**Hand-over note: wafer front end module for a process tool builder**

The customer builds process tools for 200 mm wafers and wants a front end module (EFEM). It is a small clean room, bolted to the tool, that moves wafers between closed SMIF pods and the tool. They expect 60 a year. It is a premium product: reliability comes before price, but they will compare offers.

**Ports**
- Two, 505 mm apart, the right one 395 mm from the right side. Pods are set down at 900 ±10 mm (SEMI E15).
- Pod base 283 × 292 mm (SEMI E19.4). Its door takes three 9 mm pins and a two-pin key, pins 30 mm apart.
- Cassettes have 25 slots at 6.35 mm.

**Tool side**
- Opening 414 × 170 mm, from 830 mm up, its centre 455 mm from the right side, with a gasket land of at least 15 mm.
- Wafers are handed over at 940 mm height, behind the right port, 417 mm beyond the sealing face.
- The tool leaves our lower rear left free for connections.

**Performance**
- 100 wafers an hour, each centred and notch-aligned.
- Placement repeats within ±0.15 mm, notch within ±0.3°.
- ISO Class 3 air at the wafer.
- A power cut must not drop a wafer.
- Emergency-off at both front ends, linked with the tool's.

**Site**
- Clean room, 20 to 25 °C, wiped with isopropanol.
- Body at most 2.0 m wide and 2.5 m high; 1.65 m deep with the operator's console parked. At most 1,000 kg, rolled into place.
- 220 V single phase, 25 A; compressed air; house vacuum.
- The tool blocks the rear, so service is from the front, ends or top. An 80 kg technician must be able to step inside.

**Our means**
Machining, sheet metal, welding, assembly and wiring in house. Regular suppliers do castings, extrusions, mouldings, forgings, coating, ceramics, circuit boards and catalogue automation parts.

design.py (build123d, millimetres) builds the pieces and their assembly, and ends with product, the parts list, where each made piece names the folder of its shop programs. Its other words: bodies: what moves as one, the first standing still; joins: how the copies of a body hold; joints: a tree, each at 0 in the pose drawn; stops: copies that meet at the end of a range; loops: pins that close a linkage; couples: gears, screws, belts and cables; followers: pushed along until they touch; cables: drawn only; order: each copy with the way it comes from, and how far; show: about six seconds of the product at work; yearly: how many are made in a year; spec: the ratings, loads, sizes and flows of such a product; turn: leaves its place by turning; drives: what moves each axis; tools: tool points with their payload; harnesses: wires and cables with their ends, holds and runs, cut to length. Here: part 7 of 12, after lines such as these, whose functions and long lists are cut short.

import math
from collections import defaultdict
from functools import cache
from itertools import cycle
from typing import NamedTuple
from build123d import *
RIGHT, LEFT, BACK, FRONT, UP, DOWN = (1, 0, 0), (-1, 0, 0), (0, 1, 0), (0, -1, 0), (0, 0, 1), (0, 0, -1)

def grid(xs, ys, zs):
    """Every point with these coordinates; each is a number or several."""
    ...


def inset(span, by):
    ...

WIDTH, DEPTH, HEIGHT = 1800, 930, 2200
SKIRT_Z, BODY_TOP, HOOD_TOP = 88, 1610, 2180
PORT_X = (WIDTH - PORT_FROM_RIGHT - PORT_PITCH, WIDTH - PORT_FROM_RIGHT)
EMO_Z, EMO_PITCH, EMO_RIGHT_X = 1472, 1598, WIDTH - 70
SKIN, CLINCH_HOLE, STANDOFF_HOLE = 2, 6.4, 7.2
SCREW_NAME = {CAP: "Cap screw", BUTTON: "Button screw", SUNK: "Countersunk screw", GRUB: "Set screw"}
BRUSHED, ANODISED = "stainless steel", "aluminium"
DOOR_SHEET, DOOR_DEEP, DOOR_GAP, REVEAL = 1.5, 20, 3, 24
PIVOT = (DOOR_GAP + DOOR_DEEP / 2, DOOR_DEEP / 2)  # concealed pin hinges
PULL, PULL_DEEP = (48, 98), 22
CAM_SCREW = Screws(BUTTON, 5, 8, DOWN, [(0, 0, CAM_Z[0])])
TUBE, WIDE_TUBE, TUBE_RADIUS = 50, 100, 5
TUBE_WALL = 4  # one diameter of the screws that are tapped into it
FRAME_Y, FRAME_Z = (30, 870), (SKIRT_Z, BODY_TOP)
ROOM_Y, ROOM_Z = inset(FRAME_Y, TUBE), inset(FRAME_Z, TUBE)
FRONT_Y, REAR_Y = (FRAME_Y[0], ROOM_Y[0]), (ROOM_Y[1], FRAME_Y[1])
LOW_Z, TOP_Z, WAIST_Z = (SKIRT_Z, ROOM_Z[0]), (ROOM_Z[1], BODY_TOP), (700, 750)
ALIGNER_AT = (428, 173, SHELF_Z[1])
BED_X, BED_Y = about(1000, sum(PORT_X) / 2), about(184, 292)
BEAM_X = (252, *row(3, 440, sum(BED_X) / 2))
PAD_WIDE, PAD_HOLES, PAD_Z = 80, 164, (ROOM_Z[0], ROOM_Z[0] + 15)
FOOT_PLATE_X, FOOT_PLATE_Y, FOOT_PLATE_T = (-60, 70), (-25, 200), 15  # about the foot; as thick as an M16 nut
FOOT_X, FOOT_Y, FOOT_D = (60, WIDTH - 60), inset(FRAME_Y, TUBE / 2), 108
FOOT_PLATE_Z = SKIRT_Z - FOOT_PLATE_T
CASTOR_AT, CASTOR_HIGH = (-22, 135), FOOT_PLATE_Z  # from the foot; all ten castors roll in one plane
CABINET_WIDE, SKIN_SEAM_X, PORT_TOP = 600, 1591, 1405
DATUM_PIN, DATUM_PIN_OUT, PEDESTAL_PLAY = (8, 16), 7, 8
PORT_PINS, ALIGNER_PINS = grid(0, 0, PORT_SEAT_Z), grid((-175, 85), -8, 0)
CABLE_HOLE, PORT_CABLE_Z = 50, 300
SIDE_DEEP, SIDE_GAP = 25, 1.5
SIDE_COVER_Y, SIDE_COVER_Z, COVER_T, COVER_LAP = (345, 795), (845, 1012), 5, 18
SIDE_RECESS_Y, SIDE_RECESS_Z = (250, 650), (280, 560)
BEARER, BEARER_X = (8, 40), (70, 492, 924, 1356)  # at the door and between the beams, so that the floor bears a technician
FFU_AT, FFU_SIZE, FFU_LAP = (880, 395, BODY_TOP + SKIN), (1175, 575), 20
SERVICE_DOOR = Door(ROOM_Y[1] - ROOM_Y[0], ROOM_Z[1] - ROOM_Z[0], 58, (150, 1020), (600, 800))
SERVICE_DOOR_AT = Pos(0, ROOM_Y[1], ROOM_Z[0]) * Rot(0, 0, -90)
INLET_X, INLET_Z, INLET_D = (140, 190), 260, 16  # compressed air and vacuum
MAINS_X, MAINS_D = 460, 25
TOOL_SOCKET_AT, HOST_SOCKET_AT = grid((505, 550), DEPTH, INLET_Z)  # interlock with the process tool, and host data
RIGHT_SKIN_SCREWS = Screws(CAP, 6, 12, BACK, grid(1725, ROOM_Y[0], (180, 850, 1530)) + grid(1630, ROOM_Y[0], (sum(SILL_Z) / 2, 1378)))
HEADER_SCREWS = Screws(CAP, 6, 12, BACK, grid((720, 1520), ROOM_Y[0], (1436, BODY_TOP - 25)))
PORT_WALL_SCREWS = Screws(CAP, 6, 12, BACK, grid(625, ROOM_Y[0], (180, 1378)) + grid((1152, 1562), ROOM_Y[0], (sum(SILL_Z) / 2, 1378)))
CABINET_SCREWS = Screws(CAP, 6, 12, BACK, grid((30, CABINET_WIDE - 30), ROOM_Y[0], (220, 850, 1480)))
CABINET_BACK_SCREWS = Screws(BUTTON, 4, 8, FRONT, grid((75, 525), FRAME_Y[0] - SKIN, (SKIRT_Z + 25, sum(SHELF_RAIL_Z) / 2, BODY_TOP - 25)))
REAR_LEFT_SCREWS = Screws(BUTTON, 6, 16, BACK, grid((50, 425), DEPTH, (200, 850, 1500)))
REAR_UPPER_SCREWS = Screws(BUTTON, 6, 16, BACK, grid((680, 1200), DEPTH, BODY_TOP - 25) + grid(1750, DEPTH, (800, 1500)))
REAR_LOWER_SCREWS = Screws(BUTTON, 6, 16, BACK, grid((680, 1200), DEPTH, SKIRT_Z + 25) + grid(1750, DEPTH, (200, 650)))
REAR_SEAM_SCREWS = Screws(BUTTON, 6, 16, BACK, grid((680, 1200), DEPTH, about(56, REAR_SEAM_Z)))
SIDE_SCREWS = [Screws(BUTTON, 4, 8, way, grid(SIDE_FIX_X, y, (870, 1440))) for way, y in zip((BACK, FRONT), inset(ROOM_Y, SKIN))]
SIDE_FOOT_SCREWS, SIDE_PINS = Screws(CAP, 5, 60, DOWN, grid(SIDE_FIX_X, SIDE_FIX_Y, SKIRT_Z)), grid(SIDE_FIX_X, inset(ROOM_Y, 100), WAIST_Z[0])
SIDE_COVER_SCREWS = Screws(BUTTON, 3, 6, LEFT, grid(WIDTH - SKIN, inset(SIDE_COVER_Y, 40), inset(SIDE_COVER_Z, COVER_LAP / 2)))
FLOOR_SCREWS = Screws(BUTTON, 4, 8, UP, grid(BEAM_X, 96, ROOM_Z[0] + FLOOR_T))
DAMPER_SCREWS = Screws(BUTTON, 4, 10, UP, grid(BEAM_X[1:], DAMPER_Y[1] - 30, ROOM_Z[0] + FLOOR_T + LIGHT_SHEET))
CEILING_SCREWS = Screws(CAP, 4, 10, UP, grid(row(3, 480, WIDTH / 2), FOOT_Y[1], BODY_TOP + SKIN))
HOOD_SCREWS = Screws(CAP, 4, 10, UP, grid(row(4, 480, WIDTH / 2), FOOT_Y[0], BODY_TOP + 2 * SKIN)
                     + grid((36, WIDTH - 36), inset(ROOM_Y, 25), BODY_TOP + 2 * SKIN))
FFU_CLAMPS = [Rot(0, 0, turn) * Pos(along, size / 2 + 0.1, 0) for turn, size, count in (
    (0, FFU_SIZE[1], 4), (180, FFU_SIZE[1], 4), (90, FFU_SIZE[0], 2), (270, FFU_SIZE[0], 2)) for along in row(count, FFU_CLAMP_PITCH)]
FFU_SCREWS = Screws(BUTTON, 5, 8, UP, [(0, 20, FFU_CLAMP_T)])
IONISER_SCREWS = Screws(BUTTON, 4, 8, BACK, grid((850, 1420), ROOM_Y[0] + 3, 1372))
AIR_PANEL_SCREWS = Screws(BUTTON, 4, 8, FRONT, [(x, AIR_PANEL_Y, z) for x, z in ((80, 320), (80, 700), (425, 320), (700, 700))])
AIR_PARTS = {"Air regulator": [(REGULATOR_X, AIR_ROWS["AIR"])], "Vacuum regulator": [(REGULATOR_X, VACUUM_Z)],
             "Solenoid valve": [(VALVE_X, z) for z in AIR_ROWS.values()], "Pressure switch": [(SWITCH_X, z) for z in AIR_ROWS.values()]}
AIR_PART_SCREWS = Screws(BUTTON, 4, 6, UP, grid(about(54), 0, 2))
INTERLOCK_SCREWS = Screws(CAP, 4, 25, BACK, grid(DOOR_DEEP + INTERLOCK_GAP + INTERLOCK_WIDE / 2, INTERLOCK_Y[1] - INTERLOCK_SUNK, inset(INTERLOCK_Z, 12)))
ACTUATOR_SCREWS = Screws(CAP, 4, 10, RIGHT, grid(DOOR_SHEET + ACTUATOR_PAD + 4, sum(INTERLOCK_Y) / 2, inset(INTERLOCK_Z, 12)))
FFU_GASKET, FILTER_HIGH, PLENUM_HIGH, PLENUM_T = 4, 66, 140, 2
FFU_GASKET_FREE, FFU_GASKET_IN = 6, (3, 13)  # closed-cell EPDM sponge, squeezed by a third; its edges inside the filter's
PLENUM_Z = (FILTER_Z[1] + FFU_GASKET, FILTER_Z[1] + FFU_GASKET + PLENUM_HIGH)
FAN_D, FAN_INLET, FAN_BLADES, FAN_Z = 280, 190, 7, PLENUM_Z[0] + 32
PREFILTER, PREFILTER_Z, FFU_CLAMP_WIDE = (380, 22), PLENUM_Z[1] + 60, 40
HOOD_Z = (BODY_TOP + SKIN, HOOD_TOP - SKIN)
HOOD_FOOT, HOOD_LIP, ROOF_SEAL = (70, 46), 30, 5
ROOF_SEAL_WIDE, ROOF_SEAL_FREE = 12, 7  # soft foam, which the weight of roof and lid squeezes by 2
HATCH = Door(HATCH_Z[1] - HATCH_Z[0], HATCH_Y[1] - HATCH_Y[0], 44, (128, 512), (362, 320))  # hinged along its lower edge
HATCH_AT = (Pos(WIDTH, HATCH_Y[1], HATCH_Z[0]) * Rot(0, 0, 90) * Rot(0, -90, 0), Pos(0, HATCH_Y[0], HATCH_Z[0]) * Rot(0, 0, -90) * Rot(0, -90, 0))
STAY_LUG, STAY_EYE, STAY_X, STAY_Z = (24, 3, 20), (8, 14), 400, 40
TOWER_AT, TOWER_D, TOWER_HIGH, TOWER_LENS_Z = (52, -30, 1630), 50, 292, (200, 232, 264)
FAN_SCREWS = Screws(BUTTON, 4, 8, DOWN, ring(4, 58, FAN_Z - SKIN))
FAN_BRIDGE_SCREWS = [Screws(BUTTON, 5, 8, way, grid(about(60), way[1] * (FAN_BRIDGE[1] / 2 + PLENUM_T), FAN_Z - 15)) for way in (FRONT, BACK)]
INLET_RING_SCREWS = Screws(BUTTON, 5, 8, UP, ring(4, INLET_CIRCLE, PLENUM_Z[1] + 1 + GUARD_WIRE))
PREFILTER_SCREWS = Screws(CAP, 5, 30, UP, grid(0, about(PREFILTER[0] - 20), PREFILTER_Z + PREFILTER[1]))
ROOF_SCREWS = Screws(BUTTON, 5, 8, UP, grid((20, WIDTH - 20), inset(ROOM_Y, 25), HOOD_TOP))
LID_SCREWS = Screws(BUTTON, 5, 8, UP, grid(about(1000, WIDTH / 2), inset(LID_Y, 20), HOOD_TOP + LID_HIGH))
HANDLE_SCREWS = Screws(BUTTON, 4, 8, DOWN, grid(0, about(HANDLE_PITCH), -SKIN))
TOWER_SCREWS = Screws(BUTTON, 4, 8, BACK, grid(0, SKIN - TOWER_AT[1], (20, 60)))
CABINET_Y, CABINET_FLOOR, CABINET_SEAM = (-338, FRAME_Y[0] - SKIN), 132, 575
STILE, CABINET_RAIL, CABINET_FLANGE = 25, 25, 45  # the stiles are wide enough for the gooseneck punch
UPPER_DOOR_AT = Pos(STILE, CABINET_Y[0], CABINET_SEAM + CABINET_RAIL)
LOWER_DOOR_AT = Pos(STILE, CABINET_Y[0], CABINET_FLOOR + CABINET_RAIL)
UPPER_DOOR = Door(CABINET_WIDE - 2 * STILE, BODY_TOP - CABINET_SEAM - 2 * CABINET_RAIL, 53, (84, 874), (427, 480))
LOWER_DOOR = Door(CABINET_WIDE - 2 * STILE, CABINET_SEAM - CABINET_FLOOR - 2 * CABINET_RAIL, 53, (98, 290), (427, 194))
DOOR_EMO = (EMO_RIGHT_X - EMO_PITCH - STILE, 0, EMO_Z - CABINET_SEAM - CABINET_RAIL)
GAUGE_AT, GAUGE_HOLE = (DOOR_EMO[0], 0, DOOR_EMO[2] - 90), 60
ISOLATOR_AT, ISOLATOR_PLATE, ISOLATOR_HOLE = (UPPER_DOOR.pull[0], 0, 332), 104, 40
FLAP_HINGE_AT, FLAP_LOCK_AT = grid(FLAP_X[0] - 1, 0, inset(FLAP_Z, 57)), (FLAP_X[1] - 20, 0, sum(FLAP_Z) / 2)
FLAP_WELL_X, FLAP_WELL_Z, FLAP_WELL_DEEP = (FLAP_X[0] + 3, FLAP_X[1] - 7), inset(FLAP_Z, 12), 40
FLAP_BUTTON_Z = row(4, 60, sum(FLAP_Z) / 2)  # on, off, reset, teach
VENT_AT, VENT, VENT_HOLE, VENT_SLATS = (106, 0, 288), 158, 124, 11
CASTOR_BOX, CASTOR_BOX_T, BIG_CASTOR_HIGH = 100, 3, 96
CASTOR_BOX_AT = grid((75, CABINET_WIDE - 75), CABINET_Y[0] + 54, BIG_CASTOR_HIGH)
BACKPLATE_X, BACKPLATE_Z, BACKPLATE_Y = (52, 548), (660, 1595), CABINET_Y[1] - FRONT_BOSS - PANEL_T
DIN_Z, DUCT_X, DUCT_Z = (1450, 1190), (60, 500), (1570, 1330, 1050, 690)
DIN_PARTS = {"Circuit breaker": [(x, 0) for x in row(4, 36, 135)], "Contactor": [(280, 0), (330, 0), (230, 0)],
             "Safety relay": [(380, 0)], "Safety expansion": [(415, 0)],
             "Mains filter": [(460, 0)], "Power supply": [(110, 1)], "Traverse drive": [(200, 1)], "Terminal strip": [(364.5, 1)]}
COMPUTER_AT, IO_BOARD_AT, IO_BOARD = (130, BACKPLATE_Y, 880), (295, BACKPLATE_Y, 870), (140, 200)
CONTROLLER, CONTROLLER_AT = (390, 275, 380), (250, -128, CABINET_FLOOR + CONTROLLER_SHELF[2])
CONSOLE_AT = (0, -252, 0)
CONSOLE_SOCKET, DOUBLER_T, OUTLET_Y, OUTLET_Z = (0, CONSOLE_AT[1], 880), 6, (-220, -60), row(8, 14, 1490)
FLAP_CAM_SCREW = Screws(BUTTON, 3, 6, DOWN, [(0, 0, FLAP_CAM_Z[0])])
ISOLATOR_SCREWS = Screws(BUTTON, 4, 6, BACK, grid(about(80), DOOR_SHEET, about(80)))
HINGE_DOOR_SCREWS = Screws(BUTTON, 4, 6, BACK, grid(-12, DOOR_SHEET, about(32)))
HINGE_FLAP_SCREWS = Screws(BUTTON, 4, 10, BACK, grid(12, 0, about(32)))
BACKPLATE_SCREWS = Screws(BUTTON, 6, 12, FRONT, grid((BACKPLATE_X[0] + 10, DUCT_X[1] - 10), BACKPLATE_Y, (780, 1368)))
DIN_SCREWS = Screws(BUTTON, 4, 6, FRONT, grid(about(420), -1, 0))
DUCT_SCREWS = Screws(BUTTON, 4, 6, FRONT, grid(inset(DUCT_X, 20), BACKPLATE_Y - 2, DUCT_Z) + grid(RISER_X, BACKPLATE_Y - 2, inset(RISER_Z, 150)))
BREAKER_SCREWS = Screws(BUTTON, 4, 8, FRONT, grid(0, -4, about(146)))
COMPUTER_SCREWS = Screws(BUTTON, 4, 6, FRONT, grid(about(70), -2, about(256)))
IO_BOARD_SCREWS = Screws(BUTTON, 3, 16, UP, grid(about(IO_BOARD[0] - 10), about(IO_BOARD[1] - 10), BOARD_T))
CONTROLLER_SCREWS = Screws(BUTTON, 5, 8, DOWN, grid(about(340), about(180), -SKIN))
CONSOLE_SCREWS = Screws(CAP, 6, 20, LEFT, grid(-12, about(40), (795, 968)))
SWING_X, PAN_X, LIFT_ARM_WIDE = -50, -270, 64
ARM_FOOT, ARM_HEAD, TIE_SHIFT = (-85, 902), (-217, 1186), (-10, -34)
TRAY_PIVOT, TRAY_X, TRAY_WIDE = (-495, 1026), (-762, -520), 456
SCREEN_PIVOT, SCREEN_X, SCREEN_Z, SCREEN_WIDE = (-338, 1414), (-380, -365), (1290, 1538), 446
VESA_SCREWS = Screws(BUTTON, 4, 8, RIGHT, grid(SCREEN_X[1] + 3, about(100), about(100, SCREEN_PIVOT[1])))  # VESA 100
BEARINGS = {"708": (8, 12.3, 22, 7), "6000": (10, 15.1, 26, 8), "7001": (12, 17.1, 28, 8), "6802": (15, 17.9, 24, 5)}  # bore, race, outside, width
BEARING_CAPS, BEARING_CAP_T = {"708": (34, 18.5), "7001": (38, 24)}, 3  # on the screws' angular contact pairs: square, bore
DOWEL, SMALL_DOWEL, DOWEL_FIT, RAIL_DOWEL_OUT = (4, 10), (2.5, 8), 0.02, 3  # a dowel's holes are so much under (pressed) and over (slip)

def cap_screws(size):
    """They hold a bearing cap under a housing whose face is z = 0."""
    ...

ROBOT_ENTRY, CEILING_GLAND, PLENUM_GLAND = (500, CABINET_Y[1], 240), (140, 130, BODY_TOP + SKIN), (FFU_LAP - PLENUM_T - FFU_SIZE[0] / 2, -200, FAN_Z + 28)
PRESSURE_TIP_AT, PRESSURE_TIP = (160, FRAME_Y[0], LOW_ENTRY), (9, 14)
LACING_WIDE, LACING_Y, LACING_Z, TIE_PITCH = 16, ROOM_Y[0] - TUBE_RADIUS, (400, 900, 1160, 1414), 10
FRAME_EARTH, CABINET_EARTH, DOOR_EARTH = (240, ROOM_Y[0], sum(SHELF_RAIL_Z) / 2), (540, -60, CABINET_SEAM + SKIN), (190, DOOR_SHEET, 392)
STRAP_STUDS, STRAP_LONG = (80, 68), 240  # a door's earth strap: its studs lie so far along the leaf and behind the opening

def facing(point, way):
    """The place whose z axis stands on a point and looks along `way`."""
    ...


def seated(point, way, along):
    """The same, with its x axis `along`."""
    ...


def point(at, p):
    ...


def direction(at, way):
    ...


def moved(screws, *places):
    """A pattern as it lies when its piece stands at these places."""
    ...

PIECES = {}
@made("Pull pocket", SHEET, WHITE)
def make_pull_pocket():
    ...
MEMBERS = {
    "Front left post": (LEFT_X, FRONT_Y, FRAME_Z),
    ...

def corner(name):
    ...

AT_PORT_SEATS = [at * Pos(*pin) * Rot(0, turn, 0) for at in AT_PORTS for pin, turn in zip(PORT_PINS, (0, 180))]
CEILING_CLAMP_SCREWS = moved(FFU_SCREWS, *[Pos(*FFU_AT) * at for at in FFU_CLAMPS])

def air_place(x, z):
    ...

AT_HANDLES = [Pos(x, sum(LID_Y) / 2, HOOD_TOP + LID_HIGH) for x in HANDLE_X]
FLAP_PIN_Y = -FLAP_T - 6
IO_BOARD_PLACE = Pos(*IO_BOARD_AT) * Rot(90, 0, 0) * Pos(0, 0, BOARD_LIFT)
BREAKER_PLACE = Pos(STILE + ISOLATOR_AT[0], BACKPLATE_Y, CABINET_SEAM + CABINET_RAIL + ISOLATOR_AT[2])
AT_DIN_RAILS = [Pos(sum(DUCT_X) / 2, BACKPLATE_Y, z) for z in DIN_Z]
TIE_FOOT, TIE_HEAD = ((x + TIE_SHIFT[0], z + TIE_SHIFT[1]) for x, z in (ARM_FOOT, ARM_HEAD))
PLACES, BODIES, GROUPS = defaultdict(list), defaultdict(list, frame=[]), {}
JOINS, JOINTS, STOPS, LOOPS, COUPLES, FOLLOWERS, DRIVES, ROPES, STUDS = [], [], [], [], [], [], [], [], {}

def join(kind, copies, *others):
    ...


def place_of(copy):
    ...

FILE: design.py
class Bench:
    """A sub-assembly: where it stands, the body that it moves with, and the steps in which it is built."""

    def __init__(self, name, at=Pos(), body="frame", steps=None):
        self.name, self.at, self.body, self.steps = name, at, body, [] if steps is None else steps

    def on(self, at=Pos(), body=None):
        """The same steps, seen from another origin or for another body."""
        return Bench(self.name, self.at * at, body or self.body, self.steps)

    def aside(self, name, at=Pos(), body=None):
        """A group that is built apart, and goes in with take()."""
        GROUPS[name] = Bench(name, self.at * at, body or self.body)
        return GROUPS[name]

    def copy(self, piece, at=Pos(), body=None):
        PLACES[piece].append(self.at * at)
        BODIES[body or self.body].append(name := f"{piece}-{len(PLACES[piece])}")
        return name

    def step(self, copies, way=UP, travel=60, path=None, **words):
        if path:
            words["path"] = [direction(self.at, move) for move in path]
        elif "in_place" not in words and self.steps:
            words.update({"from": direction(self.at, way), "travel": travel})
        self.steps.append({"put": copies, **words})
        return copies

    def put(self, piece, at=Pos(), way=UP, travel=60, **words):
        return self.step([self.copy(piece, at)], way, travel, **words)[0]

    def puts(self, piece, places, way=UP, travel=60, **words):
        return self.step([self.copy(piece, at) for at in places], way, travel, **words)

    def unit(self, parts, at=Pos(), way=UP, travel=60, **words):
        """The parts of one bought unit; a part that moves is (piece, body)."""
        parts = [(p, None) if isinstance(p, str) else p for p in parts]
        return self.step([self.copy(piece, at, body) for piece, body in parts], way, travel, **words)

    def screw(self, *patterns, travel=0, then=()):
        """Each screw comes along its axis; `then` is the rest of its way to the outside."""
        for s in patterns:
            piece = f"{SCREW_NAME[s.kind]} M{s.d}x{s.length}"
            PIECES[piece] = {"bought": f"{s.kind} M{s.d}x{s.length}", "finish": BRUSHED}
            out = travel or s.length + 2
            path = then and [tuple(Vector(s.way) * out), *then]
            copies = self.puts(piece, [facing(p, s.way) for p in s.points], s.way, out, path=path)
        return copies

    def take(self, group, way=UP, travel=60, **words):
        first = not self.steps
        self.steps.append({"group": group.name, "steps": group.steps})
        if first:
            self.steps.append({"put": ["@" + group.name]})
        else:
            self.step(["@" + group.name], way, travel, **words)

    def joint(self, name, kind, at, axis, span=None, moves=None, **words):
        """A joint on this bench's body. It moves the body of its own name, if no other is given."""
        JOINTS.append({"name": name, "type": kind, "on": self.body, "moves": moves or name, "at": point(self.at, at),
                       "axis": direction(self.at, axis), **({"range": list(span)} if span else {}), **words})


def stop(joint, at, *between):
    STOPS.append({"joint": joint, "at": at, "between": list(between)})


def drive(joint, by, rated, peak, speed, brake=False):
    DRIVES.append({"joint": joint, "by": list(by), "rated": rated, "peak": peak, "speed": speed, "brake": brake})
    if brake:  # it sits in the motor, and its springs clamp the shaft when the power fails
        next(j for j in JOINTS if j["name"] == joint)["holds_by"] = list(by)


machine = Bench("machine")


def weld_keepers(bench, door, jamb):
    keepers = bench.puts("Lock keeper", [Pos(door.wide, DOOR_DEEP, z) for z in door.lock_z], LEFT, 20)
    join("weld", keepers, jamb)
    return keepers


def clinch(bench, sheet, spots, z, **words):
    """Nuts under a level sheet, whose underside lies at z."""
    join("press", bench.puts("Clinch nut", [facing((x, y, z), DOWN) for x, y, _ in spots], DOWN, **words), sheet)


def press_nuts(bench, screws, y, sides):
    """Nuts on the rear flanges of a left and a right side."""
    for x, _, z in screws.points:
        join("press", bench.put("Clinch nut", facing((x, y, z), FRONT), path=[(0, -20, 0), (math.copysign(80, -x), 0, 0)]), sides[x > 0])


def press_pivots(bench, door, host, *ways):
    """A standoff in the sill (its head looks UP) or the head (DOWN) of an opening, pressed in before the host is welded."""
    for way in ways:
        at = facing((*PIVOT, 0 if way == UP else door.high), way)
        join("press", bench.put("Pivot standoff", at, path=[(0, 0, 15 * way[2]), (0, -40, 0)]), host)


def weld_stud(bench, name, host, spot, way):
    STUDS[name] = bench.put("Earth stud", facing(spot, way), way)
    join("weld", STUDS[name], host)


def start_door(bench, name, piece, door):
    """A leaf with its welded pull, on a bench of its own."""
    leaf = bench.aside(name, body=name)
    sheet = leaf.put(piece)
    join("weld", leaf.put("Pull pocket", Pos(door.pull[0], DOOR_SHEET + PULL_DEEP, door.pull[1]) * Rot(0, 0, 180), BACK, 30), sheet)
    return leaf, sheet


def hang_door(bench, leaf, sheet, door, jamb, keepers, jamb_radius=0, limit=None):
    """Fits locks and pivots. The door opens until its face meets the jamb, or to `limit`: an angle and the copy that meets it there."""
    locks = [f"{leaf.name} lock {k + 1}" for k in range(len(door.lock_z))]
    places = [Pos(door.wide - door.lock_in, 0, z) * Rot(90, 0, 0) for z in door.lock_z]
    for lock, at, way in zip(locks, places, (UP, DOWN)):
        housing, barrel = leaf.unit(["Lock housing", ("Lock barrel", lock)], at, FRONT, 40)
        join("clamp", housing, sheet)
        leaf.on(at).joint(lock, "hinge", (0, 0, 0), way, (0, 90), holds_by=[housing, barrel])
    bench.take(leaf, FRONT, 120)
    bench.put("Pivot washer", Pos(*PIVOT, 0), FRONT, 30)  # the leaf lies between this washer and the head of its screw
    bench.put("Pivot screw", Pos(*PIVOT, 0), path=[(0, 0, 30), (0, 120, 0), (100, 0, 0)])
    bench.put("Pivot screw", facing((*PIVOT, door.high), DOWN), path=[(0, 0, -30), (0, 120, 0), (100, 0, 0)])
    for lock, at in zip(locks, places):
        bench.on(at, lock).put("Lock cam", path=[(0, 0, -40), (-60, 0, 0)])
        bench.on(at, lock).screw(CAM_SCREW, travel=80)
    u, v = PIVOT[0] + jamb_radius, PIVOT[1] - jamb_radius
    swing = round(180 - math.degrees(math.asin((PIVOT[1] + jamb_radius) / math.hypot(u, v)) + math.atan2(v, u)), 1)
    swing, striker = limit or (swing, sheet)
    bench.joint(leaf.name, "hinge", (*PIVOT, 0), DOWN, (0, swing), after={lock: 90 for lock in locks}, holds_by="hand")
    stop(leaf.name, 0, sheet, keepers[0])
    stop(leaf.name, swing, striker, jamb)


def fit_emo(bench, name, spot, panel):
    at = Pos(*spot) * Rot(90, 0, 0)
    guard, button = bench.unit(["EMO guard", ("EMO button", name)], at, FRONT)
    join("clamp", guard, panel)
    bench.joint(name, "slide", spot, BACK, (0, 5), holds_by=[guard, button])


def foot_place(x, y, inward, back):
    """A foot plate that reaches from its foot toward x * inward and y * back."""
    return Plane(origin=(x, y, SKIRT_Z - FOOT_PLATE_T / 2), x_dir=(inward, 0, 0), z_dir=(0, 0, inward * back)).location


def fit_feet(bench, plates):
    """plates: the copies; a jam nut locks each foot against its plate."""
    for plate in plates:
        at = bench.at.inverse() * place_of(plate)
        x, y, _ = at.position
        bench.unit(["Castor fork", "Castor wheel"], Pos(*point(at, (*CASTOR_AT, 0))[:2], FOOT_PLATE_Z), DOWN)
        bench.unit(["Foot base", "Foot stud"], Pos(x, y, 0), DOWN, 70)


def weld_frame():
    """Front and rear are welded flat in a fixture; the cross members then join them."""
    frame = machine.aside("frame")

    def weld(bench, name, way, *to, shift=Pos()):
        join("weld", copy := bench.put(name, shift * corner(name), way, 120), *to)
        return copy

    def weld_door_rail(name, way, post):
        rail = frame.aside(name.lower())
        copy = rail.put(name, corner(name))
        press_pivots(rail.on(SERVICE_DOOR_AT), SERVICE_DOOR, copy, way)
        frame.take(rail, BACK, 120)
        join("weld", copy, post)
        return copy

    front, rear = frame.aside("front frame"), frame.aside("rear frame")
    front_left = weld(front, "Front left post", UP)
    front_low, front_top = (weld(front, name, BACK, front_left) for name in ("Front bottom rail", "Front top rail"))
    front_right = weld(front, "Front right post", RIGHT, front_low, front_top)
    middle = weld(front, "Front middle post", BACK, front_low, front_top)
    rails = [weld(front, name, BACK, middle, front_right) for name in ("Sill rail", "Lintel")]
    seats = front.puts("Port seat", AT_PORT_SEATS, FRONT)
    for seat, rail in zip(seats, cycle(rails)):
        join("weld", seat, rail)
    shelf_rail = weld(front, "Shelf rail", BACK, front_left, middle)
    join("weld", shelf := front.put("Aligner shelf", Pos(*ALIGNER_AT), BACK), shelf_rail)
    join("weld", front.puts("Lacing bar", [Pos(0, 0, z) for z in LACING_Z], BACK), front_left, middle)
    weld_stud(front, "frame", shelf_rail, FRAME_EARTH, BACK)
    rear_left = weld(rear, "Rear left post", UP)
    rear_low, rear_top = (weld(rear, name, FRONT, rear_left) for name in ("Rear bottom rail", "Rear top rail"))
    rear_right = weld(rear, "Rear right post", RIGHT, rear_low, rear_top)
    weld(rear, "Rear waist rail", FRONT, weld(rear, "Rear middle post", FRONT, rear_low, rear_top), rear_right)
    for screws in (REAR_LEFT_SCREWS, REAR_UPPER_SCREWS, REAR_LOWER_SCREWS, REAR_SEAM_SCREWS):
        for x, _, z in screws.points:
            host = next(name for name, (xs, ys, zs) in MEMBERS.items() if ys == REAR_Y and xs[0] < x < xs[1] and zs[0] < z < zs[1])
            join("weld", rear.put("Rear boss", facing((x, FRAME_Y[1], z), BACK), BACK), host + "-1")
    frame.take(front)
    left_low = weld_door_rail("Left bottom rail", UP, front_left)
    left_top = weld_door_rail("Left top rail", DOWN, front_left)
    right = [weld(frame, name, BACK, front_right) for name in ("Right rail", "Right waist rail", "Right top rail")]
    beams = [weld(frame, "Floor beam", BACK, front_low, shift=Pos(x - BEAM_X[0], 0, 0)) for x in BEAM_X]
    frame.take(rear, BACK)
    join("weld", rear_left, left_low, left_top)
    join("weld", rear_right, *right)
    join("weld", rear_low, *beams)
    first, *others = frame.puts("Floor bearer", [Pos(x, ROOM_Y[0], ROOM_Z[0]) for x in BEARER_X])
    join("weld", first, front_left, rear_left)
    join("weld", others, front_low, rear_low)
    for x, beam in zip(BEAM_X[1:], beams[1:]):
        join("weld", frame.put("Bed pad", Pos(x, sum(BED_Y) / 2, PAD_Z[0])), beam)
    plates = frame.puts("Foot plate", [foot_place(x, y, inward, back) for x, inward in zip(FOOT_X, (1, -1)) for y, back in zip(FOOT_Y, (1, -1))], DOWN)
    for plate, post, rail in zip(plates, (front_left, rear_left, front_right, rear_right), (left_low, left_low, right[0], right[0])):
        join("weld", plate, post, rail)
    keepers = weld_keepers(frame.on(SERVICE_DOOR_AT), SERVICE_DOOR, front_left)
    weld_stud(frame.on(SERVICE_DOOR_AT), "service door jamb", rear_left, (0, STRAP_STUDS[1], SERVICE_DOOR.pull[1]), RIGHT)
    press_dowels(frame, right[1], SIDE_PINS, DOWN, DOWEL[1] - TUBE_WALL)
    for seat, at in zip(seats, AT_PORT_SEATS):
        press_dowels(frame, seat, [at.position], FRONT, DATUM_PIN_OUT, "Datum pin")
    press_dowels(frame.on(Pos(*ALIGNER_AT)), shelf, ALIGNER_PINS, UP, DATUM_PIN_OUT, "Datum pin")
    fit_feet(frame, plates)
    machine.take(frame)
    return keepers


def fit_floor():
    floor = machine.aside("floor")
    sheet = floor.put("Floor")
    join("weld", [floor.put(piece) for piece in ("Front tray", "Cross tray", "Chain tray")], sheet)
    machine.take(floor, path=[(0, 0, 30), (-WIDTH, 0, 0)])
    machine.screw(FLOOR_SCREWS, travel=60)
    machine.put("Floor damper", travel=1500)
    machine.screw(DAMPER_SCREWS)


def fit_front_skins():
    for piece, screws in (("Right front skin", RIGHT_SKIN_SCREWS), ("Header skin", HEADER_SCREWS), ("Port wall", PORT_WALL_SCREWS)):
        skin = machine.aside(piece.lower())
        sheet = skin.put(piece)
        join("weld", skin.puts("Skin boss", [facing((x, SKIN, z), BACK) for x, _, z in screws.points], BACK), sheet)
        if screws is RIGHT_SKIN_SCREWS:
            fit_emo(skin, "right EMO", (EMO_RIGHT_X, 0, EMO_Z), sheet)
        if screws is PORT_WALL_SCREWS:
            join("snap", skin.puts("Grommet", [facing(p, BACK) for p in grid(PORT_X, 0, PORT_CABLE_Z)], BACK), sheet)
        machine.take(skin, FRONT, 110)
        machine.screw(screws, travel=270)
    machine.put("Ioniser", way=BACK)
    machine.screw(IONISER_SCREWS)


def fit_sides():
    upper, lower = machine.aside("upper side panel"), machine.aside("lower side panel")
    upper.put("Upper side panel")
    upper.put("Side cover", way=RIGHT)
    upper.screw(SIDE_COVER_SCREWS)
    sheet = lower.put("Lower side panel")
    blank = Pos(WIDTH - SKIN - 2 * COVER_T, sum(SIDE_RECESS_Y) / 2, sum(SIDE_RECESS_Z) / 2) * Rot(0, 0, -90)
    join("weld", lower.put("Side blank", blank, LEFT), sheet)
    join("press", lower.puts("Clinch nut", [Pos(x, y, ROOM_Z[0] + SKIN) for x, y, _ in SIDE_FOOT_SCREWS.points], path=[(0, 0, 10), (-40, 0, 0)]), sheet)
    machine.take(upper, RIGHT)
    machine.screw(*SIDE_SCREWS, travel=15, then=[(-70, 0, 0)])
    machine.take(lower, path=[(0, 0, -8), (60, 0, 0)], turn={"at": (WIDTH - SIDE_DEEP, 0, WAIST_Z[0] - SIDE_GAP), "axis": FRONT, "angle": 3})
    machine.screw(SIDE_FOOT_SCREWS, then=[(100, 0, 0)])


def fit_air_panel():
    air = machine.aside("air panel")
    air.put("Air panel")
    for piece, spots in AIR_PARTS.items():
        air.puts(piece, places := [air_place(*p) for p in spots], FRONT)
        air.screw(moved(AIR_PART_SCREWS, *places))
    machine.take(air, path=[(0, -100, 0), (-800, 0, 0)])  # through the doorway
    machine.screw(AIR_PANEL_SCREWS, travel=100)


def fit_ceiling():
    ceiling = machine.aside("ceiling")
    sheet = ceiling.put("Ceiling")
    clinch(ceiling, sheet, CEILING_CLAMP_SCREWS.points, BODY_TOP)
    machine.take(ceiling)
    machine.screw(CEILING_SCREWS)
    join("clamp", machine.put("Cable gland", Pos(*CEILING_GLAND)), sheet)


def close_chamber():
    left, upper = machine.aside("rear left skin"), machine.aside("rear upper skin")
    sheet = left.put("Rear left skin")
    join("clamp", left.puts("Bulkhead union", [facing((x, DEPTH, INLET_Z), BACK) for x in INLET_X], BACK), sheet)
    join("clamp", left.put("Mains gland", facing((MAINS_X, DEPTH, INLET_Z), BACK), BACK), sheet)
    for piece, spot in (("Tool socket", TOOL_SOCKET_AT), ("Host socket", HOST_SOCKET_AT)):
        join("clamp", left.put(piece, seated(spot, BACK, RIGHT), BACK), sheet)
    join("weld", upper.put("Rear upper skin"), upper.put("Tool flange", way=BACK))
    machine.take(left, BACK, 80)
    machine.take(upper, BACK, 80)
    machine.put("Rear lower skin", way=BACK, travel=80)
    machine.screw(REAR_LEFT_SCREWS, REAR_UPPER_SCREWS, REAR_LOWER_SCREWS, REAR_SEAM_SCREWS)


def fit_service_door(keepers):
    machine.put("Door interlock", way=BACK)
    machine.screw(INTERLOCK_SCREWS, travel=40)
    opening = machine.on(SERVICE_DOOR_AT)
    leaf, sheet = start_door(opening, "service door", "Service door", SERVICE_DOOR)
    weld_stud(leaf, leaf.name, sheet, (STRAP_STUDS[0], DOOR_SHEET, SERVICE_DOOR.pull[1]), BACK)
    inside = leaf.on(SERVICE_DOOR_AT.inverse())
    join("weld", inside.put("Actuator pad", way=RIGHT), sheet)
    inside.put("Interlock actuator", way=RIGHT)
    inside.screw(ACTUATOR_SCREWS)
    hang_door(opening, leaf, sheet, SERVICE_DOOR, "Rear left post-1", keepers, TUBE_RADIUS)


def fit_fan_filter_unit():
    seat = machine.on(Pos(*FFU_AT))
    join("glue", seat.put("Filter gasket"), "Ceiling-1")
    seat.put("ULPA filter")
    blower, plenum = seat.aside("blower"), seat.aside("plenum")
    bridge = blower.put("Fan bridge")
    for screws, inward in zip(FAN_BRIDGE_SCREWS, (BACK, FRONT)):
        seats = [facing(off(p, inward, PLENUM_T + SKIN), inward) for p in screws.points]
        join("press", blower.puts("Clinch nut", seats, path=[(0, 20 * inward[1], 0), (0, 0, -40)]), bridge)
    motor = blower.unit(["Fan stator", ("Fan impeller", "fan")], travel=110)
    blower.screw(FAN_SCREWS)
    shell = plenum.put("Plenum")
    box = plenum.aside("prefilter box")
    clinch(box, collar := box.put("Prefilter box"), PREFILTER_SCREWS.points, PREFILTER_Z - PLENUM_T)
    plenum.take(box)
    join("weld", collar, shell)
    clinch(plenum, shell, INLET_RING_SCREWS.points, PLENUM_Z[1] - PLENUM_T)
    join("clamp", plenum.put("Plenum gland", seated(PLENUM_GLAND, LEFT, BACK), LEFT), shell)
    plenum.take(blower, DOWN, 130)
    plenum.screw(*FAN_BRIDGE_SCREWS)
    plenum.put("Inlet ring", travel=90)
    plenum.put("Fan guard", travel=90)
    plenum.screw(INLET_RING_SCREWS)
    plenum.put("Prefilter")
    plenum.screw(PREFILTER_SCREWS)
    join("glue", plenum.put("Filter gasket", Pos(0, 0, PLENUM_Z[0] - FFU_GASKET_FREE), DOWN), shell)
    seat.take(plenum)
    seat.puts("Filter clamp", FFU_CLAMPS, UP, 210)
    seat.screw(moved(FFU_SCREWS, *FFU_CLAMPS))
    seat.joint("fan", "hinge", (0, 0, FAN_Z + 30), UP)
    drive("fan", motor, 0.75, 1.2, 10800)


STAY_LUGS = Pos(HATCH.wide, REVEAL - STAY_LUG[1], STAY_Z), Pos(STAY_X, DOOR_SHEET, STAY_Z) * Rot(0, 0, -90)  # on jamb and leaf


def fit_stay(opening, leaf, sheet):
    """A wire rope with a snap hook catches the unlocked hatch at 30 degrees; hooked in its last eye, it holds the hatch level."""
    join("weld", leaf.put("Stay lug", STAY_LUGS[1], BACK, 20), sheet)
    eye = (-STAY_EYE[1], STAY_LUG[1] / 2, 0)
    way = [("frame", STAY_LUGS[0], eye, BACK), (leaf.body, Pos(), (STAY_X - 55, 40, STAY_Z), FRONT), (leaf.body, STAY_LUGS[1], eye, BACK)]
    ROPES.append({"d": 2, "finish": "steel", "through": [[body, point(opening.at * at, p), direction(opening.at * at, on)] for body, at, p, on in way]})


def fit_hood():
    hood = machine.aside("hood")
    front = hood.put("Hood front")
    ends = []
    for piece, at, way in zip(("Hood right end", "Hood left end"), HATCH_AT, (RIGHT, LEFT)):
        wall = hood.aside(piece.lower())
        ends.append(wall.put(piece))
        press_pivots(wall.on(at), HATCH, ends[-1], UP, DOWN)
        spots = [p for p in ROOF_SCREWS.points if abs(p[0] - at.position.X) < HOOD_LIP]
        clinch(wall, ends[-1], spots, HOOD_Z[1] - SKIN, path=[(0, 0, -10), (-60 * way[0], 0, 0)])
        hood.take(wall, way)
    rear = hood.put("Hood rear", way=BACK)
    join("weld", ends, front, rear)
    keepers = [weld_keepers(hood.on(at), HATCH, end) for at, end in zip(HATCH_AT, ends)]
    for at, end in zip(HATCH_AT, ends):
        join("weld", hood.on(at).put("Stay lug", STAY_LUGS[0], LEFT, 20), end)
    for side, at, end, catches in zip(("right", "left"), HATCH_AT, ends, keepers):
        leaf, sheet = start_door(hood.on(at), f"{side} hatch", "Hood hatch", HATCH)
        fit_stay(hood.on(at), leaf, sheet)
        hang_door(hood.on(at), leaf, sheet, HATCH, end, catches)
    tower = hood.on(Pos(*TOWER_AT))
    tower.unit(["Tower body", "Green lens", "Amber lens", "Red lens"], way=FRONT)
    tower.screw(TOWER_SCREWS)
    machine.take(hood, UP, 260)
    machine.screw(HOOD_SCREWS, travel=600)


def close_hood():
    roof = machine.aside("roof")
    sheet = roof.put("Roof")
    join("press", roof.puts("Lid spacer", [facing((x, y, HOOD_Z[1]), DOWN) for x, y, _ in LID_SCREWS.points], DOWN), sheet)
    seals = grid(WIDTH / 2, inset((0, DEPTH), ROOF_SEAL_WIDE / 2 + 2 * SKIN), HOOD_Z[1] - ROOF_SEAL_FREE)
    join("glue", roof.puts("Roof seal", [Pos(*p) for p in seals], DOWN), sheet)
    machine.take(roof)
    machine.screw(ROOF_SCREWS)
    lid = machine.aside("roof lid")
    lid.put("Roof lid")
    lid.puts("Lid handle", AT_HANDLES)
    lid.screw(moved(HANDLE_SCREWS, *AT_HANDLES))
    machine.take(lid)
    machine.screw(LID_SCREWS)


def fit_board(bench, piece, screws):
    bench.puts("Board spacer", [Pos(x, y, 0) for x, y, _ in screws.points], UP, 15)
    bench.put(piece, travel=15)
    bench.screw(screws)


def fit_electrics():
    back, panel = machine.aside("cabinet back"), machine.aside("electrical panel")
    sheet = back.put("Cabinet back")
    join("weld", back.puts("Panel boss", [facing((x, CABINET_Y[1], z), FRONT) for x, _, z in BACKPLATE_SCREWS.points], FRONT), sheet)
    join("glue", seal := back.put("Entry seal", way=BACK), sheet)
    join("clamp", back.put("Pressure tip", facing(PRESSURE_TIP_AT, FRONT), FRONT), seal)
    join("snap", back.put("Grommet", facing(ROBOT_ENTRY, BACK), BACK), sheet)
    machine.take(back, FRONT)
    machine.screw(CABINET_BACK_SCREWS)
    panel.put("Backplate")
    rails = panel.puts("DIN rail", AT_DIN_RAILS, FRONT)
    panel.put("Wire duct", way=FRONT)
    panel.screw(moved(DIN_SCREWS, *AT_DIN_RAILS), DUCT_SCREWS)
    for piece, spots in DIN_PARTS.items():
        for x, rail in spots:
            join("snap", panel.put(piece, Pos(x, BACKPLATE_Y, DIN_Z[rail]), FRONT, 180), rails[rail])
    for pair in ((1, 2), (3, 4)):
        x = sum(DIN_PARTS["Circuit breaker"][k - 1][0] for k in pair) / 2
        comb = panel.put("Comb busbar", Pos(x, BACKPLATE_Y, DIN_Z[0]), path=[(0, 0, 15), (0, -100, 0)])
        join("clamp", [f"Circuit breaker-{k}" for k in pair], comb)
    breaker = panel.unit(["Main breaker", ("Breaker shaft", "breaker")], BREAKER_PLACE, FRONT)
    panel.put("Computer", Pos(*COMPUTER_AT), FRONT)
    panel.screw(moved(BREAKER_SCREWS, BREAKER_PLACE), moved(COMPUTER_SCREWS, Pos(*COMPUTER_AT)))
    fit_board(panel.on(IO_BOARD_PLACE), "Interlock board", IO_BOARD_SCREWS)
    wire_panel(panel)
    machine.take(panel, FRONT)
    machine.screw(BACKPLATE_SCREWS)
    machine.on(BREAKER_PLACE).joint("breaker", "hinge", (0, -105, 0), BACK, (0, 90), holds_by=breaker)


def dress_upper_door(leaf, sheet):
    well = leaf.put("Switch well", way=BACK)
    join("weld", well, sheet)
    weld_stud(leaf, leaf.name, sheet, DOOR_EARTH, BACK)
    join("clamp", leaf.puts("Push button", [facing(p, FRONT) for p in grid(sum(FLAP_WELL_X) / 2, FLAP_WELL_DEEP, FLAP_BUTTON_Z)], FRONT, 90), well)
    fit_emo(leaf, "left EMO", DOOR_EMO, sheet)
    join("clamp", leaf.put("Pressure gauge", facing(GAUGE_AT, FRONT), FRONT), sheet)
    isolator = leaf.on(Pos(*ISOLATOR_AT))
    handle = isolator.unit(["Isolator plate", ("Isolator knob", "isolator")], way=FRONT)
    isolator.screw(ISOLATOR_SCREWS)
    isolator.joint("isolator", "hinge", (0, -10, 0), BACK, (0, 90), holds_by=handle)
    FOLLOWERS.append({"joint": "breaker", "between": ["Breaker shaft-1", handle[1]], "pushed": True})
    flap = leaf.aside("switch flap", body="switch flap")
    pane = flap.put("Switch flap")
    lock = flap.on(Pos(*FLAP_LOCK_AT) * Rot(90, 0, 0) * Rot(0, 0, 90))
    housing, barrel = lock.unit(["Flap lock housing", ("Flap lock barrel", "flap lock")])
    join("clamp", housing, pane)
    lock.on(body="flap lock").put("Flap lock cam", way=DOWN)
    lock.on(body="flap lock").screw(FLAP_CAM_SCREW)
    lock.joint("flap lock", "hinge", (0, 0, 0), DOWN, (0, 90), holds_by=[housing, barrel])
    hinges = [Pos(*p) for p in FLAP_HINGE_AT]
    for at in hinges:
        fixed, moving = flap.unit([("Hinge fixed leaf", leaf.body), "Hinge moving leaf"], at, FRONT)
    flap.screw(moved(HINGE_FLAP_SCREWS, *hinges))
    leaf.take(flap, FRONT)
    leaf.screw(moved(HINGE_DOOR_SCREWS, *hinges))
    leaf.joint("switch flap", "hinge", (FLAP_HINGE_AT[0][0], FLAP_PIN_Y, FLAP_HINGE_AT[0][2]), DOWN, (0, 180), holds_by="hand")
    stop("switch flap", 0, pane, sheet)
    stop("switch flap", 180, moving, fixed)


FAN_LEAD_TIES = []


def fit_cabinet():
    """The cabinet is finished with its back open, rolled up to the frame and bolted from the chamber."""
    cabinet = machine.aside("cabinet")
    left = cabinet.put("Cabinet left side")
    join("weld", cabinet.put("Console doubler", Pos(*CONSOLE_AT), RIGHT), left)
    decks = []
    for piece, z, door, at, way in (("Cabinet floor", CABINET_FLOOR, LOWER_DOOR, LOWER_DOOR_AT, UP), ("Cabinet deck", CABINET_SEAM, LOWER_DOOR, LOWER_DOOR_AT, DOWN),
                                    ("Cabinet deck", CABINET_SEAM, UPPER_DOOR, UPPER_DOOR_AT, UP), ("Cabinet roof", BODY_TOP, UPPER_DOOR, UPPER_DOOR_AT, DOWN)):
        deck = cabinet.aside(f"cabinet deck {len(decks) + 1}")
        decks.append(deck.put(piece, seated((CABINET_WIDE / 2, 0, z), way, (way[2], 0, 0))))
        press_pivots(deck.on(at), door, decks[-1], way)
        cabinet.take(deck, RIGHT)
    right = cabinet.put("Cabinet right side", way=RIGHT)
    join("weld", decks, left, right)
    join("weld", cabinet.put("Controller shelf", path=[(0, 0, 40), (0, -400, 0)]), decks[0])
    for x, _, z in CABINET_SCREWS.points:
        join("weld", cabinet.put("Cabinet boss", facing((x, CABINET_Y[1], z), BACK), BACK), left if x < CABINET_WIDE / 2 else right)
    weld_stud(cabinet, "deck", decks[2], CABINET_EARTH, UP)
    weld_stud(cabinet.on(LOWER_DOOR_AT), "lower door jamb", left, (SKIN - STILE, STRAP_STUDS[1], LOWER_DOOR.pull[1]), RIGHT)
    for k, p in enumerate(CASTOR_BOX_AT, 1):
        seat = cabinet.aside(f"castor box {k}", Pos(*p))
        join("weld", seat.put("Castor box"), seat.put("Weld nut", Pos(0, 0, CASTOR_BOX_T)), decks[0])
        cabinet.take(seat, DOWN)
    upper, lower = cabinet.on(UPPER_DOOR_AT), cabinet.on(LOWER_DOOR_AT)
    upper_keepers, lower_keepers = weld_keepers(upper, UPPER_DOOR, right), weld_keepers(lower, LOWER_DOOR, right)
    for p in CASTOR_BOX_AT:
        cabinet.unit(["Big castor fork", "Big castor wheel"], Pos(*p), DOWN)
    for x, y in ((120, -145), (40, -220)):  # the filter fan's lead is tied under the deck before the controller goes in
        hold = mount(cabinet, decks[1], (x, y, CABINET_SEAM - SKIN), DOWN, FRONT, 4)
        FAN_LEAD_TIES.append({**hold, "after": hold["tie"]})
    leaf, sheet = start_door(upper, "upper door", "Upper door", UPPER_DOOR)
    dress_upper_door(leaf, sheet)
    hang_door(upper, leaf, sheet, UPPER_DOOR, left, upper_keepers, 2 * SKIN)
    leaf, sheet = start_door(lower, "lower door", "Lower door", LOWER_DOOR)
    weld_stud(leaf, leaf.name, sheet, (STRAP_STUDS[0], DOOR_SHEET, LOWER_DOOR.pull[1]), BACK)
    join("clamp", leaf.put("Filter fan", Pos(*VENT_AT), FRONT, 70), sheet)
    hang_door(lower, leaf, sheet, LOWER_DOOR, left, lower_keepers, limit=(98, "Filter fan-1"))
    cabinet.put("Robot controller", Pos(*CONTROLLER_AT), path=[(0, 0, 2), (0, 400, 0)])  # in service it slides out over the lower door's sill
    cabinet.screw(moved(CONTROLLER_SCREWS, Pos(*CONTROLLER_AT)))
    join("glue", cabinet.put("Cable bush", facing(CONSOLE_SOCKET, RIGHT) * Pos(0, 0, SKIN + DOUBLER_T), path=[(70, 0, 0), (0, 320, 0)]), "Console doubler-1")
    machine.take(cabinet, FRONT, 400)
    machine.screw(CABINET_SCREWS, travel=250)

def fit_console():
    wall = machine.on(Pos(*CONSOLE_AT))
    plate, knuckle, arm, tie, head, column, keys, bracket = wall.unit([
        "Console wall plate", ("Console knuckle", "console swing"), ("Console lift arm", "console lift"), ("Console tie", "console tie"),
        ("Console head", "console head"), ("Console column", "console pan"), ("Keyboard tray", "tray fold"), ("Screen bracket", "screen tilt")], way=LEFT)
    wall.screw(CONSOLE_SCREWS)
    wall.on(body="screen tilt").put("Screen", way=LEFT)
    wall.on(body="screen tilt").screw(VESA_SCREWS)

    def pivot(spot):
        return spot[0], 0, spot[1]

    wall.joint("console swing", "hinge", (SWING_X, 0, 858), UP, (-60, 80), holds_by=[plate, knuckle])
    wall.on(body="console swing").joint("console lift", "hinge", pivot(ARM_FOOT), FRONT, (0, 45), holds_by=[knuckle, arm])
    wall.on(body="console swing").joint("console tie", "hinge", pivot(TIE_FOOT), FRONT)
    wall.on(body="console lift").joint("console head", "hinge", pivot(ARM_HEAD), FRONT)
    LOOPS.append({"between": ["console tie", "console head"], "at": point(wall.at, pivot(TIE_HEAD)), "axis": FRONT})
    wall.on(body="console head").joint("console pan", "hinge", (PAN_X, 0, 1176), UP, (-60, 60), holds_by=[head, column])
    wall.on(body="console pan").joint("tray fold", "hinge", pivot(TRAY_PIVOT), BACK, (0, 90), holds_by=[column, keys])
    wall.on(body="console pan").joint("screen tilt", "hinge", pivot(SCREEN_PIVOT), BACK, (-5, 15), holds_by=[column, bracket])

def fit_bearing(bench, size, at, bodies, way, travel=40):
    """Both rings in one step; bodies: that of the inner ring, that of the outer."""
    parts = [(f"{kind} ring {size}", body) for kind, body in zip(("Inner", "Outer"), bodies)]
    sold_as = f"angular contact ball bearing {size}A, sealed, of a matched preloaded pair" if size in BEARING_CAPS else f"BEARING {size}"
    PIECES.update({piece: {"bought": sold_as, "finish": "steel", "material": "bearing steel 100Cr6"} for piece, _ in parts})
    return bench.unit(parts, at, way, travel)


def fit_fixed_end(bench, size, thick, housing, spindle, cap="Bearing cap"):
    """A matched pair, back to back and ring on ring, in a housing whose upper face is z = 0: the lock nut clamps a solid stack."""
    wide, under = BEARINGS[size][3], bench.on(Pos(0, 0, -thick))
    pairs = [fit_bearing(under, size, Pos(0, 0, z), (spindle, None), DOWN, 20) for z in (wide, 0)]
    join("press", [outer for _, outer in pairs], housing)
    under.put(cap, way=DOWN)
    under.screw(cap_screws(size))
    return [inner for inner, _ in pairs]


def press_dowels(bench, host, points, way, out, piece="Dowel"):
    """They stand `out` of the host's face."""
    join("press", bench.puts(piece, [facing(p, way) * Pos(0, 0, out) * Rot(180, 0, 0) for p in points], way, 20), host)


def fit_guides(bench, rail, screws, rails, block_piece, blocks, body, way, travel):
    """Rails are screwed down, and the blocks run on from one end."""
    bench.puts(rail, rails, direction(rails[0], UP))
    bench.screw(moved(screws, *rails))
    bench.on(body=body).puts(block_piece, blocks, way, travel)


def gear_by_screw(spindle, slide, lead, screw, nut):
    COUPLES.append({"follows": spindle, "drive": slide, "ratio": -360 / lead, "between": [screw, nut], "unit": True})
